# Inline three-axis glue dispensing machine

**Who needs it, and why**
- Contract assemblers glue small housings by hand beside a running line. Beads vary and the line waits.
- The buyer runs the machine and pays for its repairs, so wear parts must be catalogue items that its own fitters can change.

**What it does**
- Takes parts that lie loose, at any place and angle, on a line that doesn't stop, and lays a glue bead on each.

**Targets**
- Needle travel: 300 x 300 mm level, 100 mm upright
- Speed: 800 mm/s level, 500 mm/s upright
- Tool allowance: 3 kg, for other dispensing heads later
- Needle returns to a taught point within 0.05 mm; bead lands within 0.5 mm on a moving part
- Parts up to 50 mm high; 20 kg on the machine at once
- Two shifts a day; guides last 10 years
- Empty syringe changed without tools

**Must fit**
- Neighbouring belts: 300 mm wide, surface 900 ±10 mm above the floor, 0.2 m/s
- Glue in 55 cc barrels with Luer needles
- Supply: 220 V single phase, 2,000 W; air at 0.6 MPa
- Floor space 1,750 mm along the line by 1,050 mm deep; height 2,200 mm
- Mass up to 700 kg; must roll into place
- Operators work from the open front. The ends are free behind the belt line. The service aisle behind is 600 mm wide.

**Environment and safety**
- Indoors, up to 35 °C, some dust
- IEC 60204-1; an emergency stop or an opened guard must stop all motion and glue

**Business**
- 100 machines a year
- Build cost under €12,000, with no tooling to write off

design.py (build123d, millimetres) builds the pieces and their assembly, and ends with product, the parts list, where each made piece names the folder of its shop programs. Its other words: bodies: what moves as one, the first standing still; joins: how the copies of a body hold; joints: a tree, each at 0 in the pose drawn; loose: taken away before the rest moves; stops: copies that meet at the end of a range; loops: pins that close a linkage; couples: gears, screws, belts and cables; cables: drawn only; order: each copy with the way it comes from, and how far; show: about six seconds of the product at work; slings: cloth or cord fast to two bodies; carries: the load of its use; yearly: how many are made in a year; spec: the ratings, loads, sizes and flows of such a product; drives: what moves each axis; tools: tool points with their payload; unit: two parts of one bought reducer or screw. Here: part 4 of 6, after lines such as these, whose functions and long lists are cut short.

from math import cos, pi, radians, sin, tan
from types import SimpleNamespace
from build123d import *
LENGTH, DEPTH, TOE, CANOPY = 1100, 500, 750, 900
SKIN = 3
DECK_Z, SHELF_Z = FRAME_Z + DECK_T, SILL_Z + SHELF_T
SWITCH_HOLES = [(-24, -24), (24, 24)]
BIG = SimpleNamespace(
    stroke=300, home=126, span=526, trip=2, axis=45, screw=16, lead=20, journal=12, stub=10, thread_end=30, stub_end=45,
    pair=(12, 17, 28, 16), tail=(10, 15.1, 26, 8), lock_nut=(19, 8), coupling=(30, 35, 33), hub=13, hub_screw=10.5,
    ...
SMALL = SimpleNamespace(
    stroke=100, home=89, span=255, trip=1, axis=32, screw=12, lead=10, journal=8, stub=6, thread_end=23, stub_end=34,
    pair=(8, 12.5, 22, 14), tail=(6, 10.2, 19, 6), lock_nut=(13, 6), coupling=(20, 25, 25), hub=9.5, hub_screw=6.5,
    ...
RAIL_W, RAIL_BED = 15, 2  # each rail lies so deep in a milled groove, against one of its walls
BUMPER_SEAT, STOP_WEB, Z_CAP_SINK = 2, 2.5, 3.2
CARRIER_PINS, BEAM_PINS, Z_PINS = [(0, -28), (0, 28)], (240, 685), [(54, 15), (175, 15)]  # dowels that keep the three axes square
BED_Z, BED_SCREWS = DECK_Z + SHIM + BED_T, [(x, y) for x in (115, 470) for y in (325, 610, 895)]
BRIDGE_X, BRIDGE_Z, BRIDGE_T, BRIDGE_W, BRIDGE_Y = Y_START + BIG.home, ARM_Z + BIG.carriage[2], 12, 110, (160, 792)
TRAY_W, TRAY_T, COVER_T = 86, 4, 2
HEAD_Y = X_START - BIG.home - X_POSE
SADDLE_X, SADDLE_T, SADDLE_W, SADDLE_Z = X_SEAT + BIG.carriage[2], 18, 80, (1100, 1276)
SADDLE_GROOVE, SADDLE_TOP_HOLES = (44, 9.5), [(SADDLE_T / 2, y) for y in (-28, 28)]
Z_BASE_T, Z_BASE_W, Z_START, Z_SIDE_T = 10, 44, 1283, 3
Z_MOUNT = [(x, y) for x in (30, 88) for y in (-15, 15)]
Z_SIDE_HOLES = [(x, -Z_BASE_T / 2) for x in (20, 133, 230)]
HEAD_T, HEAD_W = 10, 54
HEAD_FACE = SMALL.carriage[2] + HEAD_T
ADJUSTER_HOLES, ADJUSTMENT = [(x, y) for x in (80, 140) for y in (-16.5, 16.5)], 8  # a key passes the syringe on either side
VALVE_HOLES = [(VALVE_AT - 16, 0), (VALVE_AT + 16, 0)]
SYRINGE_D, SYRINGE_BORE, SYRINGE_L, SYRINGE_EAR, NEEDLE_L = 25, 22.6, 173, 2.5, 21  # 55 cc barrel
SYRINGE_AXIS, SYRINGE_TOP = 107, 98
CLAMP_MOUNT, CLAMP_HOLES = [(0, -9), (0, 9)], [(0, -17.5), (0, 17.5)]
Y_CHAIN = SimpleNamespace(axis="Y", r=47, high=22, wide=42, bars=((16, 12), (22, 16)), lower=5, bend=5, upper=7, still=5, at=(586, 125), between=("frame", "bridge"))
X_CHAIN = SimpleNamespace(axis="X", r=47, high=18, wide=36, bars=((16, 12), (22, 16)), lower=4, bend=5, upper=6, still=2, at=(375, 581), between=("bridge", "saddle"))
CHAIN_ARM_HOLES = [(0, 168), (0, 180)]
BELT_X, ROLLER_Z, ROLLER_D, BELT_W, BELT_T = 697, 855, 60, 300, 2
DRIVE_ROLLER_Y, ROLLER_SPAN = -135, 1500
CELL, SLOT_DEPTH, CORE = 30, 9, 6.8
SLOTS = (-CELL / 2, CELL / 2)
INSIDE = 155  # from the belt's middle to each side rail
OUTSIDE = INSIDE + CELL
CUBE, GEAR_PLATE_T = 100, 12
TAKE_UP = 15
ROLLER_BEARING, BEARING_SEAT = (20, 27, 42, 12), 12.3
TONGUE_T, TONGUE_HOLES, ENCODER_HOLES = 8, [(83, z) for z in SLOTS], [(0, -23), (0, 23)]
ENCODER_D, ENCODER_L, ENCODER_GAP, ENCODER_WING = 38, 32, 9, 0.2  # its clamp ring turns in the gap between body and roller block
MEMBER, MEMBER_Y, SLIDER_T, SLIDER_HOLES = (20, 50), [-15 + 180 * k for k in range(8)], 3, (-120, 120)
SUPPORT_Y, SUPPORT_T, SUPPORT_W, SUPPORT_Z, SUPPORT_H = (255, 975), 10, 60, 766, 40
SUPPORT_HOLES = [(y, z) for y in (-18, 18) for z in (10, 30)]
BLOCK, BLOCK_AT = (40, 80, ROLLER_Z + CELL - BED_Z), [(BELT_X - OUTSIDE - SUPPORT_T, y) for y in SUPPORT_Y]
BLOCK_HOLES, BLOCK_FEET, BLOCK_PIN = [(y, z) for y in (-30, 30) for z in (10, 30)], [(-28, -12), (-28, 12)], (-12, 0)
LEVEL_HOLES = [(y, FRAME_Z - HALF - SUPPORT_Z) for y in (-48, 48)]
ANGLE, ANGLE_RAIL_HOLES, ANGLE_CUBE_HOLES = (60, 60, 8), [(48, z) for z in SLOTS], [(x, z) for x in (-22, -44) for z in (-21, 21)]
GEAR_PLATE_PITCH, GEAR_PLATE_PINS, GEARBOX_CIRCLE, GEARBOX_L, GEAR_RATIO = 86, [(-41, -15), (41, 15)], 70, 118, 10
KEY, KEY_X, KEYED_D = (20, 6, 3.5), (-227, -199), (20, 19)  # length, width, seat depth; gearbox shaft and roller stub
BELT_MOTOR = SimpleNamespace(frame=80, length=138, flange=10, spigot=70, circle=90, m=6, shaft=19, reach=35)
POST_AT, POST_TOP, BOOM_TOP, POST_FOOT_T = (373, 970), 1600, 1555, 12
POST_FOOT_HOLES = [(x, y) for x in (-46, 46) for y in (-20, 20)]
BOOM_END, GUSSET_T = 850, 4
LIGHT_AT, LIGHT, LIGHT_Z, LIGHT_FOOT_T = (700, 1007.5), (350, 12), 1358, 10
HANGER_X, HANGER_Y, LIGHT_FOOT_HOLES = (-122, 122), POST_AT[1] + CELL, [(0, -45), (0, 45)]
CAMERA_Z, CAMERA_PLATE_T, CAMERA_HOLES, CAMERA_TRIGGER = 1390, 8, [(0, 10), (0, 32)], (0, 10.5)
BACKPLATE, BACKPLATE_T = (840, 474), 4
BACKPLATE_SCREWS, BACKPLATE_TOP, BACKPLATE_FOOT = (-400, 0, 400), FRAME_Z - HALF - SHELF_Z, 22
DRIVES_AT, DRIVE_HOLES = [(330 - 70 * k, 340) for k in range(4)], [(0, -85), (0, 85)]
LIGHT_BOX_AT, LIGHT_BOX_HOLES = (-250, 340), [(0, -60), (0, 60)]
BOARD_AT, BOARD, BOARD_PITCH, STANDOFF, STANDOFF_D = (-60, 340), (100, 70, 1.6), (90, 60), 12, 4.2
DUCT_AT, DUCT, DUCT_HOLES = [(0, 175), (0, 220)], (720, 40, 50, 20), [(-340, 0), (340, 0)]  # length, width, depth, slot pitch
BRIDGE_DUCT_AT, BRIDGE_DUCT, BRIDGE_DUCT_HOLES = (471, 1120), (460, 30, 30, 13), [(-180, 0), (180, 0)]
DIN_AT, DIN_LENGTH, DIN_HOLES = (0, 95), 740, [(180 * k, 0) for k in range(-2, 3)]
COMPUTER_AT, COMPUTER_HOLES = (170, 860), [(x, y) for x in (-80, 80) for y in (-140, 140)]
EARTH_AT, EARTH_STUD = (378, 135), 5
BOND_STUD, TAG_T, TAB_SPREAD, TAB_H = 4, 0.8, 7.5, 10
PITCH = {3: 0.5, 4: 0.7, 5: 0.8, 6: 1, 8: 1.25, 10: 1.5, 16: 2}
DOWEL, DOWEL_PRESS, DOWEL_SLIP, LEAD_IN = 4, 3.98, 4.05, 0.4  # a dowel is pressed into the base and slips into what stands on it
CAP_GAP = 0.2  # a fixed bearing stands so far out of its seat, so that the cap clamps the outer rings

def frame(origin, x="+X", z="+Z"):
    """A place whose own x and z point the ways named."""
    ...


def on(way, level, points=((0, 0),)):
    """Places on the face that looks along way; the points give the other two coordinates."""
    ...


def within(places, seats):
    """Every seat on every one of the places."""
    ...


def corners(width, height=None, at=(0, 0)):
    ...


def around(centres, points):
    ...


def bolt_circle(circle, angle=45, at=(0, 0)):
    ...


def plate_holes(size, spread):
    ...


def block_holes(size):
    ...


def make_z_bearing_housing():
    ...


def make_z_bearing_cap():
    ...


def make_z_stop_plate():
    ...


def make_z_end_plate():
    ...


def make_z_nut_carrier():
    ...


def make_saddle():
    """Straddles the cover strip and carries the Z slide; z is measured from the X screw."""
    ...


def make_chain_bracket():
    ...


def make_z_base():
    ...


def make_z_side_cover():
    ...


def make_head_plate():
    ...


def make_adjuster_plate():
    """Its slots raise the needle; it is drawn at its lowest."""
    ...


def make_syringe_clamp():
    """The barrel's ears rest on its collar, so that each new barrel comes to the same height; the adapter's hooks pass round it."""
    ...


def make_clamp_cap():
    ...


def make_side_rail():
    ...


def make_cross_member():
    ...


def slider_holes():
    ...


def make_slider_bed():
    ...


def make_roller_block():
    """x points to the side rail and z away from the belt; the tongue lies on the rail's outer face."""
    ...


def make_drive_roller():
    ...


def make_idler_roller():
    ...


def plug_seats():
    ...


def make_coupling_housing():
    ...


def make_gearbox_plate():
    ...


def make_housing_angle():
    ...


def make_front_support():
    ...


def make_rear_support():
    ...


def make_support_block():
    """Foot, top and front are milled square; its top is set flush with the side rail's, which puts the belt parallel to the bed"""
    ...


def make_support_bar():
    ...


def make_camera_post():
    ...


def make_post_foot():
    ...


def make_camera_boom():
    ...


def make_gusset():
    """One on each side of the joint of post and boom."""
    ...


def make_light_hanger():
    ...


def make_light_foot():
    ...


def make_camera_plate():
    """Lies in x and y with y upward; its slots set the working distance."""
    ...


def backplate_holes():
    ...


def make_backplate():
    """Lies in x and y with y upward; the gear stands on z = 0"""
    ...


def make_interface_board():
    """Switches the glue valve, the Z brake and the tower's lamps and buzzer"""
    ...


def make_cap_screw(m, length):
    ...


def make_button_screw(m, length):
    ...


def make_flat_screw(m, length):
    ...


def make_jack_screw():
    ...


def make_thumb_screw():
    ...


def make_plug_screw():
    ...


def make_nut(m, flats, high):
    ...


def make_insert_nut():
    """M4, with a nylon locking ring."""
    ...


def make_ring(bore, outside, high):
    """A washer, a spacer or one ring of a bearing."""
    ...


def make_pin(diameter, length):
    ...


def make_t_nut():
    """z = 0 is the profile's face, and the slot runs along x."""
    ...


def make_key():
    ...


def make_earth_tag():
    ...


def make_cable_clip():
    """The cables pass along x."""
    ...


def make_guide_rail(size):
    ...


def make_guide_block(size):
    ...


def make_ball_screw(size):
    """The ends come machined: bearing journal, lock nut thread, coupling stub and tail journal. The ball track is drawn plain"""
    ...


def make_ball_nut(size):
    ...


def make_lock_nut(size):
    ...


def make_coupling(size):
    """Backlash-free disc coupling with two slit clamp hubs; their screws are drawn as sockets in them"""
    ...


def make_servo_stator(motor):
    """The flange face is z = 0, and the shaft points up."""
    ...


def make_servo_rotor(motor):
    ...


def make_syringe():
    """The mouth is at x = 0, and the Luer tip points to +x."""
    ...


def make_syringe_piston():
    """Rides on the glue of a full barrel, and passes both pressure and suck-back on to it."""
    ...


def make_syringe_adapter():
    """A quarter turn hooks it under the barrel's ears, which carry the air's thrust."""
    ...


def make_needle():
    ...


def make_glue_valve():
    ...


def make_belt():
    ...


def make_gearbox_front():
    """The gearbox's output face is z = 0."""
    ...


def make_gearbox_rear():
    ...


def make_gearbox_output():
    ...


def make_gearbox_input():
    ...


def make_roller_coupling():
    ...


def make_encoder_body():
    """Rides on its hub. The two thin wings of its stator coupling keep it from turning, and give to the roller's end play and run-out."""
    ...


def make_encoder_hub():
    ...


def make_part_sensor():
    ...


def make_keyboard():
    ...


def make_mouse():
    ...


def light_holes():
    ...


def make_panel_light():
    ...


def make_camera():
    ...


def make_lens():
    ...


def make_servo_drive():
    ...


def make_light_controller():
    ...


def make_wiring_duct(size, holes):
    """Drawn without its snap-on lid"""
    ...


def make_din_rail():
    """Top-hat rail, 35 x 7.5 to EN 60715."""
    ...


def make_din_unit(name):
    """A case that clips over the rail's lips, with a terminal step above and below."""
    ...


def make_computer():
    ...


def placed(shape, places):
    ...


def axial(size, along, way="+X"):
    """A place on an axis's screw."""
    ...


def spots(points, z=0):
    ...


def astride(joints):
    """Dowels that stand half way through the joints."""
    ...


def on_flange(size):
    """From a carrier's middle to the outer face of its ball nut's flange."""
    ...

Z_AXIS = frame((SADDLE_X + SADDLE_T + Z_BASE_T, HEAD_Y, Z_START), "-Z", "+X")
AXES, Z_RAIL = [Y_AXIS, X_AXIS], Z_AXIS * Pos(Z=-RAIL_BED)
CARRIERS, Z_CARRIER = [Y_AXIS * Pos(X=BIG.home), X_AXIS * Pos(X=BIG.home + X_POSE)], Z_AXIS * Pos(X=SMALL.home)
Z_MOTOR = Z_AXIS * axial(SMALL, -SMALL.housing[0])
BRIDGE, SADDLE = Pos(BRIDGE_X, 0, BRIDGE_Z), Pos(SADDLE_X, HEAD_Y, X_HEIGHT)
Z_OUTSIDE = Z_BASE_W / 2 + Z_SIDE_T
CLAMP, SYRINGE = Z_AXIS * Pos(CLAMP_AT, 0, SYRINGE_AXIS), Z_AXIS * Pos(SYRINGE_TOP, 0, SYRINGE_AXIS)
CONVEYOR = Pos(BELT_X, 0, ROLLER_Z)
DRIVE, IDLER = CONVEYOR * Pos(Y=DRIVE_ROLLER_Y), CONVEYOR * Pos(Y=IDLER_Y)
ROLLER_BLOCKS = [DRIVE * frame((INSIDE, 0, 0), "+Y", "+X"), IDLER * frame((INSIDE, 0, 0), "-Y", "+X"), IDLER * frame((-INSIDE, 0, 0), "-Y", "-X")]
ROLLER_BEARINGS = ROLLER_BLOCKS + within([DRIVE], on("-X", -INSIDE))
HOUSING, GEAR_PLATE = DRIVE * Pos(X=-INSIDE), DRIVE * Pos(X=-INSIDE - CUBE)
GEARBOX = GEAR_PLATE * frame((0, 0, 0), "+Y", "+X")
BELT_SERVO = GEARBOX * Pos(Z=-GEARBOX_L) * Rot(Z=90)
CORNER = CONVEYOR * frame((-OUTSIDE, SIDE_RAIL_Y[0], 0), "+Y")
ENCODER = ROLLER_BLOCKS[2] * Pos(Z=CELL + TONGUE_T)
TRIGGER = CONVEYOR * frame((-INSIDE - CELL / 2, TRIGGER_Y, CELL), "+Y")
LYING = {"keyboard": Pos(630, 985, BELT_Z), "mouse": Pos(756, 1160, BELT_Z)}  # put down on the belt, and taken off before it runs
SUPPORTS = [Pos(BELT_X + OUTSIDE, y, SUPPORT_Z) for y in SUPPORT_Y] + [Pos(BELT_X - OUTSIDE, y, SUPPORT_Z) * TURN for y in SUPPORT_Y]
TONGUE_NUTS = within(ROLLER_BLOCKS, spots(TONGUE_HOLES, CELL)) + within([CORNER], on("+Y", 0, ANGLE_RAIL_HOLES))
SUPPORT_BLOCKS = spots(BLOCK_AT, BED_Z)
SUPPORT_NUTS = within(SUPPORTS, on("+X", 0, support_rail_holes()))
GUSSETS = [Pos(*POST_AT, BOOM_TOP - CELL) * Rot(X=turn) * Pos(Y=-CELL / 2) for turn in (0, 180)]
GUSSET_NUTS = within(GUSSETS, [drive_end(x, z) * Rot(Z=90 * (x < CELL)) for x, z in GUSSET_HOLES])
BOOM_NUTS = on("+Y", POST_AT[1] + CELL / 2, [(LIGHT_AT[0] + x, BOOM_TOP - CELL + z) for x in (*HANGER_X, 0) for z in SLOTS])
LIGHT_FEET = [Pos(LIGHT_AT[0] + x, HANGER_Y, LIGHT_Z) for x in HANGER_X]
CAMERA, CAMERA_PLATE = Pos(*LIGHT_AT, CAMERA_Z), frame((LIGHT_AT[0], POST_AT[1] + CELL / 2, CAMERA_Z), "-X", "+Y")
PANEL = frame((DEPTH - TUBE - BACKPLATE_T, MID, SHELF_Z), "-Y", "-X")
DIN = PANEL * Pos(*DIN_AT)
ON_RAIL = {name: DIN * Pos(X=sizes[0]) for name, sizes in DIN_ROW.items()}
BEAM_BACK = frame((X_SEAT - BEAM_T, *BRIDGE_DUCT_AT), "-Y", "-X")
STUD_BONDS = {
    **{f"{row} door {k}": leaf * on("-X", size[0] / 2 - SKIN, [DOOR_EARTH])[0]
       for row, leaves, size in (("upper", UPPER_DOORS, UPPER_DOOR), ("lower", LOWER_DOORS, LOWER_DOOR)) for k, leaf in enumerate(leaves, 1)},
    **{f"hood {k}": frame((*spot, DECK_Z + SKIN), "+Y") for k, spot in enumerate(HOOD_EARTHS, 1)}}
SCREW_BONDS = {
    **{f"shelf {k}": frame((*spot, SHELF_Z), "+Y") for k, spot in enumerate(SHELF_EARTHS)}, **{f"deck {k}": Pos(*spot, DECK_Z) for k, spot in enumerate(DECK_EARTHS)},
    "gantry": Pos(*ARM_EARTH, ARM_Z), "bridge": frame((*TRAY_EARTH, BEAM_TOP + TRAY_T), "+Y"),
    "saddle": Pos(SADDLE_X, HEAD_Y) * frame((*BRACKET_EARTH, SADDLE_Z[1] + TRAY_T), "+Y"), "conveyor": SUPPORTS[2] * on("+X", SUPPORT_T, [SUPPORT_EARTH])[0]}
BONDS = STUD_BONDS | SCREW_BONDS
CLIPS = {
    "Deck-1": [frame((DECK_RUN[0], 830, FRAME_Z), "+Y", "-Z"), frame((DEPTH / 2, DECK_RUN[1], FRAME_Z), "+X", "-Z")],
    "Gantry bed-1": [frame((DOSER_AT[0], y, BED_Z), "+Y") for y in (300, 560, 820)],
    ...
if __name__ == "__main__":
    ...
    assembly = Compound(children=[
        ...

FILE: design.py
        *placed(make_cap_screw(5, 20), within([BRIDGE], spots(CHAIN_ARM_HOLES, 2 * BRIDGE_T))),  # Chain arm screw
        BEAM_BACK * make_wiring_duct(BRIDGE_DUCT, BRIDGE_DUCT_HOLES),  # Bridge duct-1
        *placed(make_button_screw(4, 8), within([BEAM_BACK], spots(BRIDGE_DUCT_HOLES, 2))),  # Duct screw

        SADDLE * make_saddle(),  # Saddle-1
        *placed(make_cap_screw(6, 20), within([SADDLE], on("+X", SADDLE_T - 8, BIG.top_holes))),  # Saddle screw
        Pos(SADDLE_X, HEAD_Y, SADDLE_Z[1]) * make_chain_bracket(),  # Chain bracket-1
        *placed(make_button_screw(4, 10), spots(around([(SADDLE_X, HEAD_Y)], SADDLE_TOP_HOLES), SADDLE_Z[1] + TRAY_T)),  # Bracket screw, thread lock
        Z_AXIS * make_z_base(),  # Z base-1
        *placed(make_cap_screw(5, 25), within([Z_AXIS], on("-Z", -Z_BASE_T - SADDLE_T, Z_MOUNT))),  # Z mount screw
        *astride(within([Z_AXIS], spots(Z_PINS, -Z_BASE_T))),  # Saddle dowel
        Z_RAIL * make_guide_rail(SMALL),  # Z guide rail-1
        *placed(make_cap_screw(3, 12), within([Z_RAIL], spots(SMALL.rail_holes, SMALL.rail[2] - SMALL.rail_sink))),  # Z rail screw
        *placed(make_guide_block(SMALL), [Z_RAIL * Pos(X=SMALL.home + x) for x in SMALL.blocks]),  # Z guide block
        Z_CARRIER * make_z_nut_carrier(),  # Z nut carrier-1
        *placed(make_cap_screw(3, 40), within([Z_CARRIER], spots(block_holes(SMALL), SMALL.carriage[2] - SMALL.block_sink - RAIL_BED))),  # Z carrier screw
        Z_AXIS * Pos(Z=SMALL.axis) * make_ball_screw(SMALL),  # Z ball screw-1
        Z_CARRIER * Pos(-SMALL.carriage[0] / 2, 0, SMALL.axis) * make_ball_nut(SMALL),  # Z ball nut-1
        Z_CARRIER * on_flange(SMALL) * make_z_stop_plate(),  # Z stop plate-1
        *placed(make_cap_screw(4, 20), within([Z_CARRIER * on_flange(SMALL)], on("-X", -STOP_WEB, bolt_circle(SMALL.nut_circle)))),  # Z flange screw
        Z_AXIS * make_z_bearing_housing(),  # Z bearing housing-1
        Z_AXIS * axial(SMALL, CAP_GAP, "-X") * make_ring(*SMALL.pair[:2], SMALL.pair[3]),  # Z fixed bearing inner-1
        Z_AXIS * axial(SMALL, CAP_GAP, "-X") * make_ring(SMALL.pair[1] + 0.2, *SMALL.pair[2:]),  # Z fixed bearing outer-1
        Z_AXIS * Pos(CAP_GAP, 0, SMALL.axis) * make_z_bearing_cap(),  # Z bearing cap-1
        *placed(make_cap_screw(3, 10), within([Z_AXIS], on("+X", CAP_GAP + SMALL.cap[1] - Z_CAP_SINK, corners(SMALL.cap_pitch, at=(0, SMALL.axis))))),  # Z cap screw
        Z_AXIS * axial(SMALL, CAP_GAP - SMALL.pair[3], "-X") * make_lock_nut(SMALL),  # Z lock nut-1

        Z_AXIS * axial(SMALL, -SMALL.coupling[2], "-X") * make_coupling(SMALL),  # Z coupling-1
        Z_MOTOR * make_servo_stator(SMALL.motor),  # Z servo stator-1
        Z_MOTOR * make_servo_rotor(SMALL.motor),  # Z servo rotor-1
        *placed(make_cap_screw(4, 12), within([Z_MOTOR], on("-Z", -SMALL.motor.flange, bolt_circle(SMALL.motor.circle)))),  # Z motor screw
        Z_AXIS * Pos(X=SMALL.span) * make_z_end_plate(),  # Z end plate-1
        Z_AXIS * axial(SMALL, SMALL.span + BUMPER_SEAT) * make_ring(*SMALL.tail[:2], SMALL.tail[3]),  # Z tail bearing inner-1
        Z_AXIS * axial(SMALL, SMALL.span + BUMPER_SEAT) * make_ring(SMALL.tail[1] + 0.2, *SMALL.tail[2:]),  # Z tail bearing outer-1
        *placed(make_cap_screw(4, 20), within([Z_AXIS], on("-Z", -Z_BASE_T, SMALL.feet + plate_holes(SMALL, SMALL.plate_screws)))),  # Z housing screw
        *placed(make_z_side_cover(), [Z_AXIS * Pos(Y=y) for y in (-Z_OUTSIDE, Z_BASE_W / 2)]),  # Z side cover
        *placed(make_button_screw(3, 8), within([Z_AXIS], on("-Y", -Z_OUTSIDE, Z_SIDE_HOLES) + on("+Y", Z_OUTSIDE, Z_SIDE_HOLES))),  # Z cover screw
        Z_AXIS * Pos(Z=HEAD_FACE) * make_head_plate(),  # Head plate-1
        *placed(make_cap_screw(5, 12), within([Z_CARRIER], spots(SMALL.top_holes, HEAD_FACE - 5.5)) + within([CLAMP], on("-Z", HEAD_FACE + 5.5 - SYRINGE_AXIS, CLAMP_MOUNT))),  # Head screw
        Z_AXIS * Pos(Z=HEAD_FACE) * make_adjuster_plate(),  # Adjuster plate-1
        *placed(make_button_screw(5, 16), within([Z_AXIS], spots(ADJUSTER_HOLES, HEAD_FACE + HEAD_T))),  # Adjuster screw
        CLAMP * make_syringe_clamp(),  # Syringe clamp-1
        CLAMP * make_clamp_cap(),  # Clamp cap-1
        *placed(make_thumb_screw(), within([CLAMP], spots(CLAMP_HOLES, 17))),  # Clamp screw
        SYRINGE * make_syringe(),  # Syringe-1
        SYRINGE * make_syringe_piston(),  # Syringe piston-1
        SYRINGE * make_syringe_adapter(),  # Syringe adapter-1
        SYRINGE * Pos(X=SYRINGE_L) * make_needle(),  # Needle-1
        Z_AXIS * Pos(Z=HEAD_FACE) * make_glue_valve(),  # Glue valve-1
        *placed(make_cap_screw(3, 25), within([Z_AXIS], spots(VALVE_HOLES, HEAD_FACE + 18))),  # Valve screw

        *placed(make_side_rail(), [CONVEYOR * Pos(X=side * (INSIDE + CELL / 2)) for side in (-1, 1)]),  # Side rail
        *placed(make_cross_member(), [CONVEYOR * Pos(Y=y) for y in MEMBER_Y]),  # Cross member
        *placed(make_cap_screw(4, 30), [CONVEYOR * p for way, side in (("-X", -1), ("+X", 1)) for p in on(way, side * (OUTSIDE - SLOT_DEPTH), [(y, z) for y in MEMBER_Y for z in SLOTS])]),  # Member screw
        CONVEYOR * Pos(Z=CELL) * make_slider_bed(),  # Slider bed-1
        *placed(make_flat_screw(3, 10), within([CONVEYOR], spots(slider_holes(), CELL - 0.08))),  # Slider screw
        *placed(make_roller_block(), ROLLER_BLOCKS),  # Roller block
        *placed(make_ring(*ROLLER_BEARING[:2], ROLLER_BEARING[3]), ROLLER_BEARINGS),  # Roller bearing inner
        *placed(make_ring(ROLLER_BEARING[1] + 0.2, *ROLLER_BEARING[2:]), ROLLER_BEARINGS),  # Roller bearing outer
        *placed(make_jack_screw(), within(ROLLER_BLOCKS[1:], on("+X", CUBE / 2 + TAKE_UP - 4, [(0, CELL / 2)]))),  # Jack screw
        *placed(make_nut(6, 10, 3), within(ROLLER_BLOCKS[1:], on("+X", CUBE / 2, [(0, CELL / 2)]))),  # Jack nut
        DRIVE * make_drive_roller(),  # Drive roller-1
        IDLER * make_idler_roller(),  # Idler roller-1
        DRIVE * Pos(Y=ROLLER_SPAN / 2) * make_belt(),  # Belt-1
        HOUSING * make_coupling_housing(),  # Coupling housing-1
        *placed(make_plug_screw(), within([HOUSING], plug_seats())),  # Housing plug
        CORNER * make_housing_angle(),  # Housing angle-1
        *placed(make_cap_screw(6, 20), within([CORNER], on("+X", ANGLE[2], [(-x, z) for x, z in ANGLE_CUBE_HOLES]))),  # Angle screw
        GEAR_PLATE * make_gearbox_plate(),  # Gearbox plate-1
        *placed(make_cap_screw(6, 25), within([GEAR_PLATE], on("-X", 0, corners(GEAR_PLATE_PITCH)))),  # Plate screw
        *placed(make_pin(DOWEL, 16), within([GEAR_PLATE], on("+X", 3, GEAR_PLATE_PINS))),  # Plate dowel
        *placed(make_cap_screw(6, 16), within([GEAR_PLATE], on("+X", GEAR_PLATE_T - 6.2, bolt_circle(GEARBOX_CIRCLE)))),  # Gearbox screw
        GEARBOX * make_gearbox_front(),  # Gearbox front-1
        GEARBOX * Pos(Z=-55) * make_ring(60, 80, 28),  # Gearbox ring-1
        GEARBOX * make_gearbox_rear(),  # Gearbox rear-1
        GEARBOX * make_gearbox_output(),  # Gearbox output-1
        GEARBOX * make_gearbox_input(),  # Gearbox input-1
        GEARBOX * Pos(Z=16) * make_roller_coupling(),  # Roller coupling-1
        *placed(make_key(), [DRIVE * Pos(x, 0, d / 2 - KEY[2]) for x, d in zip(KEY_X, KEYED_D)]),  # Key
        BELT_SERVO * make_servo_stator(BELT_MOTOR),  # Belt servo stator-1
        BELT_SERVO * make_servo_rotor(BELT_MOTOR),  # Belt servo rotor-1
        *placed(make_cap_screw(6, 20), within([BELT_SERVO], on("-Z", -BELT_MOTOR.flange, bolt_circle(BELT_MOTOR.circle)))),  # Belt motor screw
        ENCODER * make_encoder_body(),  # Belt encoder-1
        ENCODER * make_encoder_hub(),  # Encoder hub-1
        *placed(make_button_screw(3, 6), within([ENCODER], spots(ENCODER_HOLES, ENCODER_WING))),  # Encoder screw
        TRIGGER * make_part_sensor(),  # Part sensor-1
        TRIGGER * Pos(Z=4) * make_cap_screw(6, 12),  # Part sensor screw-1
        *placed(make_front_support(), SUPPORTS[:2]),  # Front support
        *placed(make_rear_support(), SUPPORTS[2:]),  # Rear support
        *placed(make_support_bar(), [Pos(BELT_X, y, SUPPORT_Z) for y in SUPPORT_Y]),  # Support bar
        *placed(make_cap_screw(6, 16), within(SUPPORTS, on("+X", SUPPORT_T - 6.2, SUPPORT_HOLES))),  # Bar screw
        *placed(make_support_block(), SUPPORT_BLOCKS),  # Support block
        *placed(make_cap_screw(6, 40), within(SUPPORT_BLOCKS, on("-X", 8 - BLOCK[0], BLOCK_HOLES))),  # Block screw
        *placed(make_cap_screw(8, 45), within(SUPPORT_BLOCKS, spots(BLOCK_FEET, BLOCK[2] - 8.5))),  # Block foot screw
        *astride(within(SUPPORT_BLOCKS, spots([BLOCK_PIN]))),  # Block dowel
        *placed(make_jack_screw(), within(SUPPORTS[2:], on("-X", BELT_X - OUTSIDE - DEPTH - 25, LEVEL_HOLES))),  # Level screw
        *placed(make_nut(6, 10, 3), within(SUPPORTS[2:], on("-X", 0, LEVEL_HOLES))),  # Level nut
        *placed(make_t_nut(), TONGUE_NUTS + SUPPORT_NUTS + [TRIGGER] + BOOM_NUTS + GUSSET_NUTS),  # T-nut
        *placed(make_button_screw(6, 16), within(TONGUE_NUTS, [Pos(Z=TONGUE_T)])),  # Tongue screw
        *placed(make_cap_screw(6, 12), within(SUPPORT_NUTS, [Pos(Z=SUPPORT_T - 6.2)])),  # Support screw
        LYING["keyboard"] * make_keyboard(),  # Keyboard-1
        LYING["mouse"] * make_mouse(),  # Mouse-1

        Pos(*POST_AT, BED_Z) * make_post_foot(),  # Post foot-1
        *placed(make_cap_screw(8, 25), spots(around([POST_AT], POST_FOOT_HOLES), BED_Z + POST_FOOT_T)),  # Post screw
        frame((*POST_AT, BED_Z + POST_FOOT_T), "+Y") * make_camera_post(),  # Camera post-1
        Pos(POST_AT[0] + CELL, POST_AT[1], BOOM_TOP - CELL) * make_camera_boom(),  # Camera boom-1
        *placed(make_gusset(), GUSSETS),  # Gusset
        *placed(make_button_screw(6, 12), within(GUSSET_NUTS, [Pos(Z=GUSSET_T)])),  # Gusset screw
        *placed(make_light_hanger(), within(LIGHT_FEET, [Pos(Z=LIGHT_FOOT_T)])),  # Light hanger
        *placed(make_ring(6.4, 17, 3), within(BOOM_NUTS[:4], [Pos(Z=CELL)])),  # Hanger washer
        *placed(make_cap_screw(6, 40), within(BOOM_NUTS[:4], [Pos(Z=CELL + 3)])),  # Hanger screw
        *placed(make_light_foot(), LIGHT_FEET),  # Light foot
        *placed(make_flat_screw(8, 25), on("-Z", BED_Z + 0.2, around([POST_AT], [(x, 0) for x in SLOTS])) + within(LIGHT_FEET, on("-Z", 0.2))),  # Core screw
        Pos(*LIGHT_AT, LIGHT_Z) * make_panel_light(),  # Panel light-1
        *placed(make_cap_screw(5, 20), within(LIGHT_FEET, spots(LIGHT_FOOT_HOLES, LIGHT_FOOT_T))),  # Light screw
        CAMERA_PLATE * make_camera_plate(),  # Camera plate-1
        *placed(make_button_screw(6, 16), within(BOOM_NUTS[4:], [Pos(Z=CAMERA_PLATE_T)])),  # Camera plate screw
        CAMERA * make_camera(),  # Camera-1
        CAMERA * make_lens(),  # Lens-1
        *placed(make_cap_screw(3, 12), within([CAMERA_PLATE], on("-Z", 0, CAMERA_HOLES))),  # Camera screw

        PANEL * make_backplate(),  # Backplate-1
        *placed(make_cap_screw(6, 12), within([PANEL], spots([(x, BACKPLATE_TOP) for x in BACKPLATE_SCREWS]) + on("+Y", BACKPLATE_T, [(x, BACKPLATE_FOOT) for x in BACKPLATE_SCREWS[::2]]))),  # Backplate screw
        *placed(make_servo_drive(), within([PANEL], spots(DRIVES_AT))),  # Servo drive
        PANEL * Pos(*LIGHT_BOX_AT) * make_light_controller(),  # Light controller-1
        *placed(make_wiring_duct(DUCT, DUCT_HOLES), within([PANEL], spots(DUCT_AT))),  # Wiring duct
        DIN * make_din_rail(),  # DIN rail-1
        *placed(make_button_screw(4, 8), within([PANEL], spots(backplate_holes(), 2)) + within([DIN], spots(DIN_HOLES, 1))),  # Gear screw
        ON_RAIL["Terminal block-1"] * make_din_unit("Terminal block-1"),  # Terminal block-1
        ON_RAIL["Breaker-1"] * make_din_unit("Breaker-1"),  # Breaker-1
        ON_RAIL["Mains filter-1"] * make_din_unit("Mains filter-1"),  # Mains filter-1
        ON_RAIL["Safety relay-1"] * make_din_unit("Safety relay-1"),  # Safety relay-1
        ON_RAIL["Power supply-1"] * make_din_unit("Power supply-1"),  # Power supply-1
        ON_RAIL["Fuse terminals-1"] * make_din_unit("Fuse terminals-1"),  # Fuse terminals-1
        ON_RAIL["Signal terminals-1"] * make_din_unit("Signal terminals-1"),  # Signal terminals-1
        *placed(make_din_unit("Contactor-1"), [ON_RAIL["Contactor-1"], ON_RAIL["Contactor-2"]]),  # Contactor
        *placed(make_ring(3, STANDOFF_D, STANDOFF), within([PANEL], spots(corners(*BOARD_PITCH, BOARD_AT), -BACKPLATE_T))),  # Standoff
        PANEL * Pos(*BOARD_AT, STANDOFF - BACKPLATE_T) * make_interface_board(),  # Interface board-1
        *placed(make_button_screw(3, 6), within([PANEL], spots(corners(*BOARD_PITCH, BOARD_AT), STANDOFF - BACKPLATE_T + BOARD[2]))),  # Board screw
        PANEL * Pos(*EARTH_AT, -BACKPLATE_T) * make_pin(EARTH_STUD, 16),  # Earth stud-1
        PANEL * Pos(*EARTH_AT) * make_ring(5.3, 10, 0.6),  # Earth lock washer-1
        PANEL * Pos(*EARTH_AT, 0.6) * make_nut(5, 8, 4.7),  # Earth nut-1
        *placed(make_earth_tag(), BONDS.values()),  # Earth tag
        *placed(make_pin(BOND_STUD, 10), within(STUD_BONDS.values(), [Pos(Z=-SKIN)])),  # Bond stud
        *placed(make_insert_nut(), within(STUD_BONDS.values(), [Pos(Z=TAG_T)])),  # Bond nut
        *placed(make_button_screw(4, 6), within(SCREW_BONDS.values(), [Pos(Z=TAG_T)])),  # Bond screw
        *placed(make_cable_clip(), sum(CLIPS.values(), [])),  # Cable clip
        Pos(*COMPUTER_AT, SHELF_Z) * make_computer(),  # Computer-1
        *placed(make_button_screw(4, 8), spots(around([COMPUTER_AT], COMPUTER_HOLES), SHELF_Z + 2)),  # Computer screw
    ])


# ================================================================ product
WHITE, ALUMINIUM, BLACK, GREY, STEEL = "#e4e6e0 paint", "aluminium", "black plastic", "light grey plastic", "steel"
S235, DC01, AL6061, AL6063, AL5052 = "mild steel S235", "steel DC01", "aluminium 6061-T6", "aluminium 6063-T6", "aluminium 5052-H32"


def made(material, finish, *names):
    return {name: {"folder": name.lower().replace(" ", "_"), "material": material, "finish": finish} for name in names}


def standard(size, *names, finish="blackened steel"):
    return {name: {"bought": size, "finish": finish} for name in names}


def unit(what, *parts, **more):
    """A bought unit; each of its parts is (name, finish, grams), and its threads if it has any."""
    return {name: {"bought": what, "finish": finish, "grams": grams, **more, **({"threads": threads[0]} if threads else {})} for name, finish, grams, *threads in parts}


def point(place, *shift):
    return [round(v, 2) for v in (place * Pos(*shift or (0, 0, 0))).position]


def thread(places, m, depth, pitch=None, male=False):
    return [{"male": male, "d": m, "pitch": pitch or PITCH[m], "from": point(place), "to": point(place, 0, 0, -depth)} for place in places]


def copies(name, first, last):
    return [f"{name}-{k}" for k in range(first, last + 1)]


def pair(name, k):
    return copies(name, 2 * k - 1, 2 * k)


def axis_units(size, prefix, rail, screw, pair, tail, servo, grams):
    """The bought parts of one size of axis; grams: rail, block, screw, nut, coupling, stator, rotor, lock nut."""
    def name(text):
        return (prefix + text).capitalize()
    return {
        **unit(rail, (name("guide rail"), STEEL, grams[0]),
               (name("guide block"), STEEL, grams[1], thread(spots(corners(*size.block_pitch), size.block[2]), size.block_m, size.block_sink + 0.5))),
        **unit(screw, (name("ball screw"), STEEL, grams[2], thread(on("-X", -size.thread_end), size.journal, size.thread_end - size.pair[3] + 1, 1, True)), (name("ball nut"), STEEL, grams[3])),
        **unit(pair, (name("fixed bearing inner"), STEEL, size.journal), (name("fixed bearing outer"), STEEL, size.pair[2])),
        **standard(tail, name("tail bearing inner"), name("tail bearing outer"), finish=STEEL),
        **unit(f"self-locking bearing nut M{size.journal}x1", (name("lock nut"), "blackened steel", grams[7], thread(on("-Z", 0), size.journal, size.lock_nut[1], 1))),
        **unit(f"disc coupling with clamp hubs, bores {size.stub} and {size.motor.shaft}", (name("coupling"), ALUMINIUM, grams[4])),
        **unit(servo, (name("servo stator"), "#3a3d3c paint", grams[5]), (name("servo rotor"), STEEL, grams[6]))}


G_QUARTER = (13.2, 8, 1.337)
pieces = {
    **made(S235, WHITE, "Frame post", "Long rail", "Sill rail", "Header rail", "Front top rail", "Cross rail", "Toe rail", "Toe post", "Slope rail",
           "Foot plate", "Shelf", "Deck", "Door ledge", "Hood rail", "Stop bracket", "Gantry bed", "Riser", "Drive arm", "Guide arm"),
    **made(DC01, WHITE, "Floor plate", "Toe nose", "Service panel", "Vent panel", "Air pocket", "Pocket cheek", "Switch pocket", "Knee panel", "Rear plinth", "End plinth", "Slope panel",
           "Toe panel", "Toe cheek", "Hood wrap", "Hood drive end", "Hood far end", "Hood jamb", "Upper door", "Lower door", "Door strike"),
    **made(DC01, "zinc steel", "Sensor flag", "Chain tray", "Chain bracket", "Purge bracket"),
    **made(S235, "zinc steel", "Support block", "Rear support", "Support bar"),
    **made("acrylic", "#16171c plastic", "Door window", "End window"),
    **made(AL6061, WHITE, "Coupling housing", "Gearbox plate"), **made(AL6061, "black paint", "Camera plate"),
    **made(AL6061, ALUMINIUM, "Guide beam", "Guide cap", "Sensor strip", "Nut carrier", "Bearing housing", "Bearing cap", "End plate", "Bridge plate",
           "Bridge beam", "Chain arm", "Saddle", "Z base", "Z nut carrier", "Z bearing housing", "Z bearing cap", "Z end plate", "Head plate", "Adjuster plate",
           "Syringe clamp", "Clamp cap", "Cross member", "Roller block", "Housing angle", "Front support",
           "Stop plate", "Z stop plate", "Post foot", "Light foot"),
    **made(AL6063, ALUMINIUM, "Side rail", "Camera post", "Camera boom", "Light hanger"),
    **made(AL5052, ALUMINIUM, "Cover strip", "End cover", "Z side cover", "Gusset"),
    **made("steel C45", "zinc steel", "Drive roller", "Idler roller"),
    **made("stainless steel 304", "stainless steel", "Slider bed"),
    **made("galvanised steel DX51D", "zinc steel", "Backplate"),
    **made("FR4", "green plastic", "Interface board"),

    # Screws on the three axes and in the conveyor's drive are fitted with medium thread lock.
    **standard("ISO4762 M3x8", "Sensor screw"), **standard("ISO4762 M3x10", "Z cap screw"), **standard("ISO4762 M3x12", "Z rail screw", "Camera screw", "Transponder screw"),
    **standard("ISO4762 M3x16", "Setter screw"), **standard("ISO4762 M3x20", "Door switch screw"),
    **standard("ISO4762 M3x25", "Valve screw"), **standard("ISO4762 M3x40", "Z carrier screw"),
    **standard("ISO4762 M4x10", "Strip screw"), **standard("ISO4762 M4x12", "Z motor screw"),
    **standard("ISO4762 M4x16", "Rail screw", "Cap screw"), **standard("ISO4762 M4x20", "Z housing screw", "Z flange screw"), **standard("ISO4762 M4x30", "Member screw"),
    **standard("ISO4762 M5x12", "Bridge guide screw", "Head screw", "Purge screw"), **standard("ISO4762 M5x16", "Motor screw"), **standard("ISO7380 M5x16", "Adjuster screw"),
    **standard("ISO4762 M5x20", "Guide cap screw", "Chain arm screw", "Light screw", "Flange screw"), **standard("ISO4762 M5x25", "Z mount screw"), **standard("ISO4762 M5x45", "Carrier screw"),
    **standard("ISO4762 M6x12", "Hood screw", "Part sensor screw", "Backplate screw"),
    **standard("ISO4762 M6x12", "Support screw", finish="zinc steel"), **standard("ISO4762 M6x16", "Bar screw", finish="zinc steel"),
    **standard("ISO4762 M6x16", "Bridge drive screw", "Gearbox screw"),
    **standard("ISO4762 M6x20", "Saddle screw", "Angle screw", "Belt motor screw"), **standard("ISO4762 M6x25", "Beam screw", "Plate screw"),
    **standard("ISO4762 M6x30", "Guide screw", "Housing screw"), **standard("ISO4762 M6x40", "Hanger screw", "Block screw"),
    **standard("ISO4762 M8x14", "Castor screw"), **standard("ISO4762 M8x25", "Riser screw", "Post screw"), **standard("ISO4762 M8x40", "Bed screw"), **standard("ISO4762 M8x45", "Block foot screw"),
    **standard("ISO7380 M3x6", "Handle screw", "Board screw", "Flag screw", "Encoder screw"), **standard("ISO7380 M3x8", "Z cover screw", "Screen screw"),
    **standard("ISO7380 M4x6", "X chain screw"), **standard("ISO7380 M4x8", "Y chain screw", "Gear screw", "Computer screw", "Duct screw", "End cover screw", "Glue regulator screw"),
    **standard("ISO7380 M4x10", "Catch screw", "Cover screw, thread lock", "Bracket screw, thread lock"), **standard("ISO7380 M4x12", "Regulator screw"),
    **standard("ISO7380 M4x6", "Bond screw", finish="zinc steel"), **standard("ISO7380 M4x14", "Isolator screw", finish="zinc steel"), **standard("ISO7380 M4x16", "Fan screw", finish="zinc steel"),
    **standard("ISO7380 M6x12", "Gusset screw"), **standard("ISO7380 M6x16", "Tongue screw", "Camera plate screw", finish="zinc steel"),
    **standard("ISO10642 M3x10", "Slider screw"), **standard("ISO10642 M6x25", "Deck screw"), **standard("ISO10642 M8x25", "Core screw"), **standard("ISO10642 M8x45", "Riser foot screw"),
    **standard("ISO4017 M6x25", "Jack screw", "Level screw", finish="zinc steel"), **standard("ISO4035 M6", "Jack nut", "Level nut", finish="zinc steel"), **standard("ISO4026 M8x8", "Housing plug"),
    **standard("ISO4035 M16", "Foot lock nut", finish="zinc steel"), **standard("ISO4032 M5", "Earth nut", finish="zinc steel"),
    **standard("ISO10511 M4", "Window nut", "Fan nut", "Regulator nut", "Bond nut", finish="zinc steel"), **standard("STUD M4x10", "Bond stud", finish="zinc steel"),
    **unit("nylon washer DIN 9021 4.3x12x1", ("Window washer", "white plastic", 0.1)), **unit("heavy washer DIN 7349 6.4x17x3", ("Hanger washer", "zinc steel", 4.6)),
    **unit("toothed lock washer DIN 6797 5.3x10", ("Earth lock washer", "zinc steel", 0.3)), **unit("toothed earth tag M4 with two 6.3 mm tabs", ("Earth tag", "zinc steel", 1.5)),
    **standard("ISO2338 4x20", "Dowel", finish=STEEL), **standard("ISO2338 4x16", "Z dowel", "Plate dowel", finish=STEEL),
    **standard("ISO2338 6x16", "Riser dowel", "Carrier dowel", "Beam dowel", "Saddle dowel", "Block dowel", finish=STEEL),
    **unit("knurled thumb screw DIN 653 M4x25", ("Clamp screw", "zinc steel", 8, thread(on("+Z", 0), 4, 25, male=True))),
    **unit("laminated shim washer 8.4x30x1, peelable in layers of 0.05", ("Bed shim", "stainless steel", 5)),
    **standard("STANDOFF M3x12", "Standoff", finish="zinc steel"), **standard("STUD M5x16", "Earth stud", finish="zinc steel"), **standard("GLAND M16", "Mains gland", finish="white plastic"),
    **unit("shoulder screw 8x6 with M6 thread and locking patch", ("Foot pivot screw", "blackened steel", 8, thread(on("+Z", 0), 6, 9, male=True))),
    **unit("shoulder screw 8x10 with M6 thread and locking patch", ("Head pivot screw", "blackened steel", 10, thread(on("+Z", 0), 6, 9, male=True))),  # its long shoulder takes up the welded frame's scatter
    **unit("nylon spacer 8.2x14x2.5", ("Pivot washer", "white plastic", 0.3)),
    **unit("weld stud M4x12", ("Window stud", STEEL, 1.2, thread(on("-Z", 1), 4, 11, male=True)), material=S235),
    **unit("T-slot nut M6 for an 8 mm slot", ("T-nut", "zinc steel", 7, thread(on("+Z", -0.7), 6, 6.3))),
    **unit("lock nut M16x1.5", ("Panel nut", "white plastic", 2, thread(on("-Z", 0), 16, 5, 1.5))),
    **unit("lock nut M22x1.5", ("Button nut", BLACK, 3, thread(on("-Z", 0), 22, 6, 1.5))),
    **unit("parallel key DIN 6885 A 6x6x20", ("Key", STEEL, 5)),
    **unit("self-adhesive nylon cable clip 32x9", ("Cable clip", "white plastic", 3)), **unit("self-adhesive cable tie mount 20x20", ("Tie mount", "white plastic", 1)),
    **unit("rubber grommet 50x15", ("Deck grommet", "black rubber", 9), material="rubber"),
    **unit("rubber grommet 50x3", ("Hood grommet", GREY, 4), material="rubber"),
    **unit("rubber grommet 20x3", ("Small grommet", "black rubber", 1.5), material="rubber"),

    **axis_units(BIG, "", "profile rail HGR15 x 480 with two HGW15CC blocks", "ball screw 16 x 20 lead, C5, with preloaded nut and wipers",
                 "angular contact bearing pair 7001 DB, sealed, 12x28x16", "BEARING 6000",
                 "AC servo motor 220 V 400 W 1.27 N m 3000 rpm with 17-bit encoder", (700, 170, 860, 220, 55, 950, 350, 12)),
    **axis_units(SMALL, "Z ", "profile rail MGN15 x 220 with two MGN15C blocks", "ball screw 12 x 10 lead, C5, with preloaded nut and wipers",
                 "angular contact bearing pair 708 DB, sealed, 8x22x14", "BEARING 626",
                 "AC servo motor 220 V 100 W 0.32 N m 3000 rpm with 17-bit encoder and 0.32 N m brake", (230, 60, 240, 120, 18, 560, 140, 4)),
    **unit("urethane ring buffer 27x36x25, 90 Shore A", ("Bumper", "black rubber", 13), material="TPU"),
    **unit("urethane ring buffer 20x28x5, 90 Shore A", ("Z bumper", "black rubber", 2), material="TPU"),
    **unit("inductive home and limit sensor 8x8x24, side-sensing, with locating peg, 24 V, 2.5 mm range", ("Axis sensor", BLACK, 6)),
    **unit("pleated bellows of coated fabric, 15 folds, with self-adhesive hook-and-loop ends", ("Front bellows", "black rubber", 90), material="fabric"),
    **unit("pleated bellows of coated fabric, 25 folds, with self-adhesive hook-and-loop ends", ("Rear bellows", "black rubber", 25), material="fabric"),
    **unit("nylon cable chain 18x36 R47 with shelves and end brackets", ("Y inner link", BLACK, 6), ("Y outer link", BLACK, 6), ("Y chain end", BLACK, 4), ("Y cable clamp", BLACK, 1.5), material="PA6-GF30"),
    **unit("nylon cable chain 15x30 R47 with shelves and end brackets", ("X inner link", BLACK, 5), ("X outer link", BLACK, 5), ("X chain end", BLACK, 3), ("X cable clamp", BLACK, 0.7), material="PA6-GF30"),

    **unit("55 cc dispensing syringe barrel with Luer tip", ("Syringe", "white plastic", 20), material="PP"),
    **unit("55 cc wiper piston", ("Syringe piston", "white plastic", 2), material="HDPE"),
    **unit("throw-away purge cup 28x20", ("Purge cup", "white plastic", 2), material="PP"),
    **unit("cross-beam needle tip sensor 24 V", ("Needle setter", "black paint", 40)),
    **unit("55 cc syringe bayonet air adapter with O-ring", ("Syringe adapter", GREY, 14)),
    **unit("dispensing needle 18G with Luer hub", ("Needle", "stainless steel", 1)),
    **unit("3/2 solenoid valve 24 V 2.5 W with suck-back port", ("Glue valve", "white plastic", 45)),
    **unit("panel-mount precision air regulator 0.01 to 0.6 MPa with gauge and suck-back ejector", ("Glue regulator", ALUMINIUM, 320)),
    **unit("air filter-regulator G1/4, 1.5 MPa, with gauge and bracket", ("Filter regulator", "black paint", 210, thread(on("+X", 20) + on("-X", -20), 13.2, 9, G_QUARTER[2])),
           ("Filter bowl", "clear", 22), ("Drain cock", BLACK, 3), ("Regulator ring", "#b8352c plastic", 4), ("Gauge dial", "white plastic", 2)),
    **unit("hand slide valve G1/4", ("Slide valve", "#1668b8 paint", 70, thread(on("+Z", 0), *G_QUARTER, True) + thread(on("+Z", 62), 13.2, 9, G_QUARTER[2]))),
    **unit("push-in elbow G1/4 for 8 mm tube", ("Air elbow", "chrome", 25, thread(on("+Z", 0), *G_QUARTER, True))),
    **unit("push-in fitting G1/4 for 6 mm tube", ("Air fitting", BLACK, 18, thread(on("+Z", 0), *G_QUARTER, True))),
    **unit("in-line push-in hand valve for 8 mm tube", ("Hand valve", BLACK, 30)),

    **unit("endless PVC conveyor belt 300 x 2 x 3180", ("Belt", "#0c5a30 plastic", 2400)),  # the jack screws stretch it by 0.3%
    **standard("BEARING 6004", "Roller bearing inner", "Roller bearing outer", finish=STEEL),
    **unit("planetary gearbox, size 80, ratio 10, 50 N m, with input clamp hub", ("Gearbox front", ALUMINIUM, 400, thread(spots(bolt_circle(GEARBOX_CIRCLE)), 6, 12)), ("Gearbox ring", "black paint", 700),
           ("Gearbox rear", ALUMINIUM, 600, thread(on("-Z", -GEARBOX_L, bolt_circle(BELT_MOTOR.circle)), 6, 12)), ("Gearbox output", STEEL, 500), ("Gearbox input", STEEL, 250)),
    **unit("keyed jaw coupling 40x52 with set screws, bores 20 and 19", ("Roller coupling", STEEL, 330)),
    **unit("AC servo motor 220 V 750 W 2.39 N m 3000 rpm with 17-bit encoder", ("Belt servo stator", "black paint", 2100), ("Belt servo rotor", STEEL, 800)),
    **unit("hollow-shaft encoder 24 V, 2000 pulses, 12 mm clamp hub, with stator coupling", ("Belt encoder", "black paint", 90), ("Encoder hub", STEEL, 25)),
    **unit("diffuse photoelectric sensor 24 V on its bracket", ("Part sensor", BLACK, 25)),
    **unit("wireless keyboard", ("Keyboard", BLACK, 420)), **unit("wireless mouse", ("Mouse", BLACK, 80)),

    **unit("levelling foot M16x120, 80 mm base with rubber pad", ("Levelling foot", "chrome", 520, thread(on("+Z", 150), 16, 104, male=True)), ("Foot pad", "black rubber", 35)),
    **unit("swivel castor 75 mm, 250 kg", ("Castor fork", "black paint", 620), ("Castor wheel", "black rubber", 220)),
    **unit("recessed door pull 110x40", ("Door handle", "#a9adab paint", 45)), **unit("push-on end cap of the door pull", ("Handle cap", "#7d817f plastic", 1.5)),
    **unit("magnetic door catch, 40 N", ("Door catch", GREY, 18)),
    **unit("coded RFID safety switch 24 V with two self-tested outputs, for wiring in series", ("Door switch", "yellow plastic", 25)),
    **unit("passive coded RFID transponder", ("Door transponder", "yellow plastic", 8)),
    **unit("two-tier signal tower 24 V 3 W with buzzer and folding base", ("Tower base", "white plastic", 170, thread(on("+Z", 0), 16, 12, 1.5, True)),
           ("Tower green tier", "#0c8a45 plastic", 40), ("Tower collar", "white plastic", 5), ("Tower red tier", "#b8182c plastic", 40), ("Tower cap", "white plastic", 10),
           ("Tower knuckle screw", "zinc steel", 2)),
    **unit("10 inch panel touch screen 24 V 10 W", ("Touch screen", BLACK, 1400)),
    **unit("emergency stop button 22 mm, two NC contacts", ("Stop button", "red plastic", 60, thread(on("+Z", 0), 22, 14, 1.5, True))),
    **unit("flush push button 22 mm, one NO contact", ("Reset button", "blue plastic", 40, thread(on("+Z", 0), 22, 14, 1.5, True))),
    **unit("wire finger guard 120 mm", ("Fan guard", "chrome", 40)),
    **unit("fan 120x38 24 V 6 W", ("Fan frame", BLACK, 180), ("Fan impeller", BLACK, 90)),
    **unit("two-pole rotary isolator switch 230 V 25 A", ("Isolator", GREY, 150, thread(spots(SWITCH_HOLES), 4, 10))),
    **unit("padlockable rotary handle with front plate", ("Isolator plate", "yellow plastic", 15), ("Isolator knob", "#a01820 plastic", 30)),
    **unit("earthed mains plug 250 V 16 A", ("Mains plug", BLACK, 45)),
    **unit("LED panel light 350x350 24 V 40 W with lens hole", ("Panel light", "black paint", 1900, thread(spots(light_holes()), 5, 11))),
    **unit("5 MP GigE camera, PoE 3 W, C-mount", ("Camera", "black paint", 70, thread(on("-Y", -14.5, CAMERA_HOLES), 3, 5) + thread(on("-Z", 0), 25.4, 5, 0.794))),
    **unit("C-mount lens 8 mm", ("Lens", "black paint", 75, thread(on("+Z", 4), 25.4, 4, 0.794, True))),
    **unit("AC servo drive 220 V, 5 A rated, 15 A peak", ("Servo drive", "dark grey plastic", 1100)),
    **unit("LED light controller 24 V 2 A", ("Light controller", "black paint", 550)),
    **unit("wiring duct 40x50", ("Wiring duct", GREY, 160)), **unit("wiring duct 30x30", ("Bridge duct", BLACK, 65)), **unit("DIN rail 35x7.5", ("DIN rail", "zinc steel", 260)),
    **unit("DIN terminal module of the motion card, 24 V inputs", ("Signal terminals", "green plastic", 420)),
    **unit("DIN terminal blocks 2.5 mm2 with earth terminals", ("Terminal block", GREY, 120)),
    **unit("two-pole circuit breaker 230 V C16", ("Breaker", "white plastic", 230)),
    **unit("mains filter 250 V 16 A", ("Mains filter", "zinc steel", 380)),
    **unit("contactor 230 V 18 A, 24 V coil with suppressor", ("Contactor", GREY, 480)),
    **unit("two-channel safety relay 24 V", ("Safety relay", "yellow plastic", 190)),
    **unit("DIN power supply 230 V to 24 V 6.3 A", ("Power supply", ALUMINIUM, 620)),
    **unit("six DIN fuse terminals with 5x20 fuses of 0.5 to 2.5 A", ("Fuse terminals", GREY, 110)),
    **unit("industrial computer 220 V 120 W with four-axis motion card and PoE port", ("Computer", "dark grey paint", 5200)),
}


def axis_names(prefix, number):
    """Gives the copies of a piece that belong to one axis: of("rail screw", 8)."""
    def of(name, count=1):
        return copies((prefix + name).capitalize(), (number - 1) * count + 1, number * count)
    return of


Y_OF, X_OF, Z_OF = axis_names("", 1), axis_names("", 2), axis_names("Z ", 1)


def standing(of, size):
    return [*of("guide rail"), *of("rail screw", len(size.rail_holes)), *of("bearing housing"), *of("fixed bearing outer"), *of("bearing cap"), *of("cap screw", 4),
            *of("servo stator"), *of("motor screw", 4), *of("end plate"), *of("tail bearing outer"), *of("housing screw", 6), *of("dowel", 4), *of("bumper", 2)]


def sliding(of):
    return [*of("guide block", 2), *of("nut carrier"), *of("carrier screw", 8), *of("ball nut"), *of("stop plate"), *of("flange screw", 4)]


def turning(of):
    return [*of("ball screw"), *of("fixed bearing inner"), *of("tail bearing inner"), *of("lock nut"), *of("coupling"), *of("servo rotor")]


def glazing(k):
    return [copies(f"Window {name}", 4 * k - 3, 4 * k) for name in ("stud", "washer", "nut")]


def bonded(name):
    """An earth point's tag, and the nut or screw that clamps it."""
    k = list(BONDS).index(name) + 1
    return [f"Earth tag-{k}", f"Bond nut-{k}" if name in STUD_BONDS else f"Bond screw-{k - len(STUD_BONDS)}"]


def clips_on(holder):
    holders = [name for name, places in CLIPS.items() for _ in places]
    return [f"Cable clip-{k}" for k, name in enumerate(holders, 1) if name == holder]


def links(chain):
    return [f"{chain.axis} {('inner', 'outer')[k % 2]} link-{k // 2 + 1}" for k in range(chain.lower + chain.bend + chain.upper)]


def link_bodies(chain):
    return [chain.between[0] if k < chain.still else f"{chain.axis} chain {k}" for k in range(len(links(chain)))]


DOORS = {"upper door 1": "Upper door-1", "upper door 2": "Upper door-2", "lower door 1": "Lower door-1", "lower door 2": "Lower door-2"}

bodies = {
    "frame": ["Deck-1"],
    "bridge": [*sliding(Y_OF), *standing(X_OF, BIG), "Guide block-5", "Guide block-6", "Bridge plate-1", *copies("Bridge drive screw", 1, 4), *copies("Bridge guide screw", 1, 8),
               "Bridge beam-1", *copies("Beam screw", 1, 4), "Cover strip-1", "Chain tray-1", *copies("Cover screw, thread lock", 1, 8), "Chain arm-1", *copies("Chain arm screw", 1, 2),
               *Y_OF("carrier dowel", 2), *copies("Beam dowel", 1, 2), *X_OF("end cover"), *X_OF("end cover screw", 4),
               *copies("Axis sensor", 4, 6), *copies("Sensor screw", 4, 6), "Sensor flag-1", *copies("Flag screw", 1, 2),
               "Bridge duct-1", *copies("Duct screw", 1, 2), "Y chain end-2", "Y cable clamp-2", "X chain end-1", "X cable clamp-1",
               *links(X_CHAIN)[:X_CHAIN.still], *copies("Y chain screw", 3, 4), *copies("X chain screw", 1, 2), *bonded("bridge")],
    "saddle": [*sliding(X_OF), *standing(Z_OF, SMALL), "Saddle-1", *copies("Saddle screw", 1, 4), "Chain bracket-1", *copies("Bracket screw, thread lock", 1, 2), "X chain end-2", "X cable clamp-2", *copies("X chain screw", 3, 4),
               *bonded("saddle"), "Z base-1", *copies("Z mount screw", 1, 4), *copies("Z side cover", 1, 2), *copies("Z cover screw", 1, 6),
               *X_OF("carrier dowel", 2), *copies("Saddle dowel", 1, 2), *copies("Axis sensor", 7, 9), *copies("Sensor screw", 7, 9), "Sensor flag-2", *copies("Flag screw", 3, 4)],
    "head": [*sliding(Z_OF), "Head plate-1", *copies("Head screw", 1, 6), "Adjuster plate-1", *copies("Adjuster screw", 1, 4), "Syringe clamp-1", "Clamp cap-1",
             *copies("Clamp screw", 1, 2), "Syringe-1", "Syringe piston-1", "Syringe adapter-1", "Needle-1", "Glue valve-1", *copies("Valve screw", 1, 2), "Sensor flag-3", *copies("Flag screw", 5, 6)],
    "Y screw": turning(Y_OF), "X screw": turning(X_OF), "Z screw": turning(Z_OF),
    "drive roller": ["Drive roller-1", "Roller bearing inner-1", "Roller bearing inner-4", "Roller coupling-1", "Key-1", "Key-2", "Gearbox output-1"],
    "idler roller": ["Idler roller-1", "Roller bearing inner-2", "Roller bearing inner-3", "Encoder hub-1"],
    "belt rotor": ["Belt servo rotor-1", "Gearbox input-1"],
    "keyboard": ["Keyboard-1"], "mouse": ["Mouse-1"],
    **{body: [leaf, f"Door strike-{k}", f"Bond stud-{k}", *bonded(body), f"Door handle-{k}", *pair("Handle screw", k), *pair("Handle cap", k),
              f"Door transponder-{k}", *pair("Transponder screw", k), *(sum(glazing(k), [f"Door window-{k}"]) if k < 3 else [])]
       for k, (body, leaf) in enumerate(DOORS.items(), 1)},
    **{body: [link] for chain in (Y_CHAIN, X_CHAIN) for body, link in list(zip(link_bodies(chain), links(chain)))[chain.still:]},
}


def joined(how, piece, *others):
    return [[other, piece, how] for other in others]


# MIG on the frame, TIG stitches on the skins, capacitor discharge for the studs
# A panel or plate is stitched to every tube that it meets, but listed with one or two of them
welds = [
    *(j for rail in ("Long rail-1", "Sill rail-1", "Header rail-1") for j in joined("weld", rail, "Frame post-1", "Frame post-2")),
    *(j for rail in ("Long rail-2", "Long rail-4", "Front top rail-1") for j in joined("weld", rail, "Frame post-3", "Frame post-4")),
    *(j for k in range(6) for j in joined("weld", f"Cross rail-{k + 1}", f"Frame post-{k % 2 + 1}", f"Frame post-{k % 2 + 3}")),
    *(j for k in (1, 2) for j in [
        *joined("weld", f"Toe rail-{k}", f"Frame post-{k + 2}", f"Toe post-{k}", f"Toe cheek-{k}"),
        *joined("weld", f"Slope rail-{k}", f"Frame post-{k + 2}", f"Toe post-{k}", "Slope panel-1"),
        *joined("weld", "Long rail-3", f"Toe post-{k}", f"Foot plate-{k + 2}"),
        *joined("weld", "Long rail-1", f"Foot plate-{k}"), *joined("weld", f"End plinth-{k}", f"Cross rail-{k}")]),
    *(j for k in (1, 2, 3) for j in [
        *joined("weld", f"Cross rail-{k + 6}", "Long rail-1", "Long rail-2"), *joined("weld", f"Toe rail-{k + 2}", "Long rail-2", "Long rail-3"),
        *joined("weld", f"Cross rail-{k + 9}", "Sill rail-1", "Long rail-4")]),
    *(j for k in (1, 2) for j in joined("weld", f"Pocket cheek-{k}", "Air pocket-1", "Service panel-1")),
    *joined("weld", "Floor plate-1", "Long rail-1", "Long rail-3"), *joined("weld", "Shelf-1", "Sill rail-1", "Long rail-4"),
    *joined("weld", "Service panel-1", "Cross rail-3", "Air pocket-1", "Switch pocket-1"), *joined("weld", "Vent panel-1", "Cross rail-4"),
    *joined("weld", "Knee panel-1", "Long rail-4"), *joined("weld", "Rear plinth-1", "Long rail-1"), *joined("weld", "Toe panel-1", "Long rail-3", "Toe nose-1"),
    *joined("weld", "Hood wrap-1", "Hood drive end-1", "Hood far end-1", "Door ledge-1", "Door ledge-2", *copies("Hood rail", 1, 4)),
    *joined("weld", "Hood drive end-1", "Stop bracket-1"),
    *([f"Door strike-{k}", leaf, "weld"] for k, leaf in enumerate(DOORS.values(), 1)),
    *joined("weld", "Upper door-1", *glazing(1)[0]), *joined("weld", "Upper door-2", *glazing(2)[0]),
    *joined("weld", "Hood drive end-1", "Hood jamb-1", *glazing(3)[0]), *joined("weld", "Hood far end-1", "Hood jamb-2", *glazing(4)[0]),
]
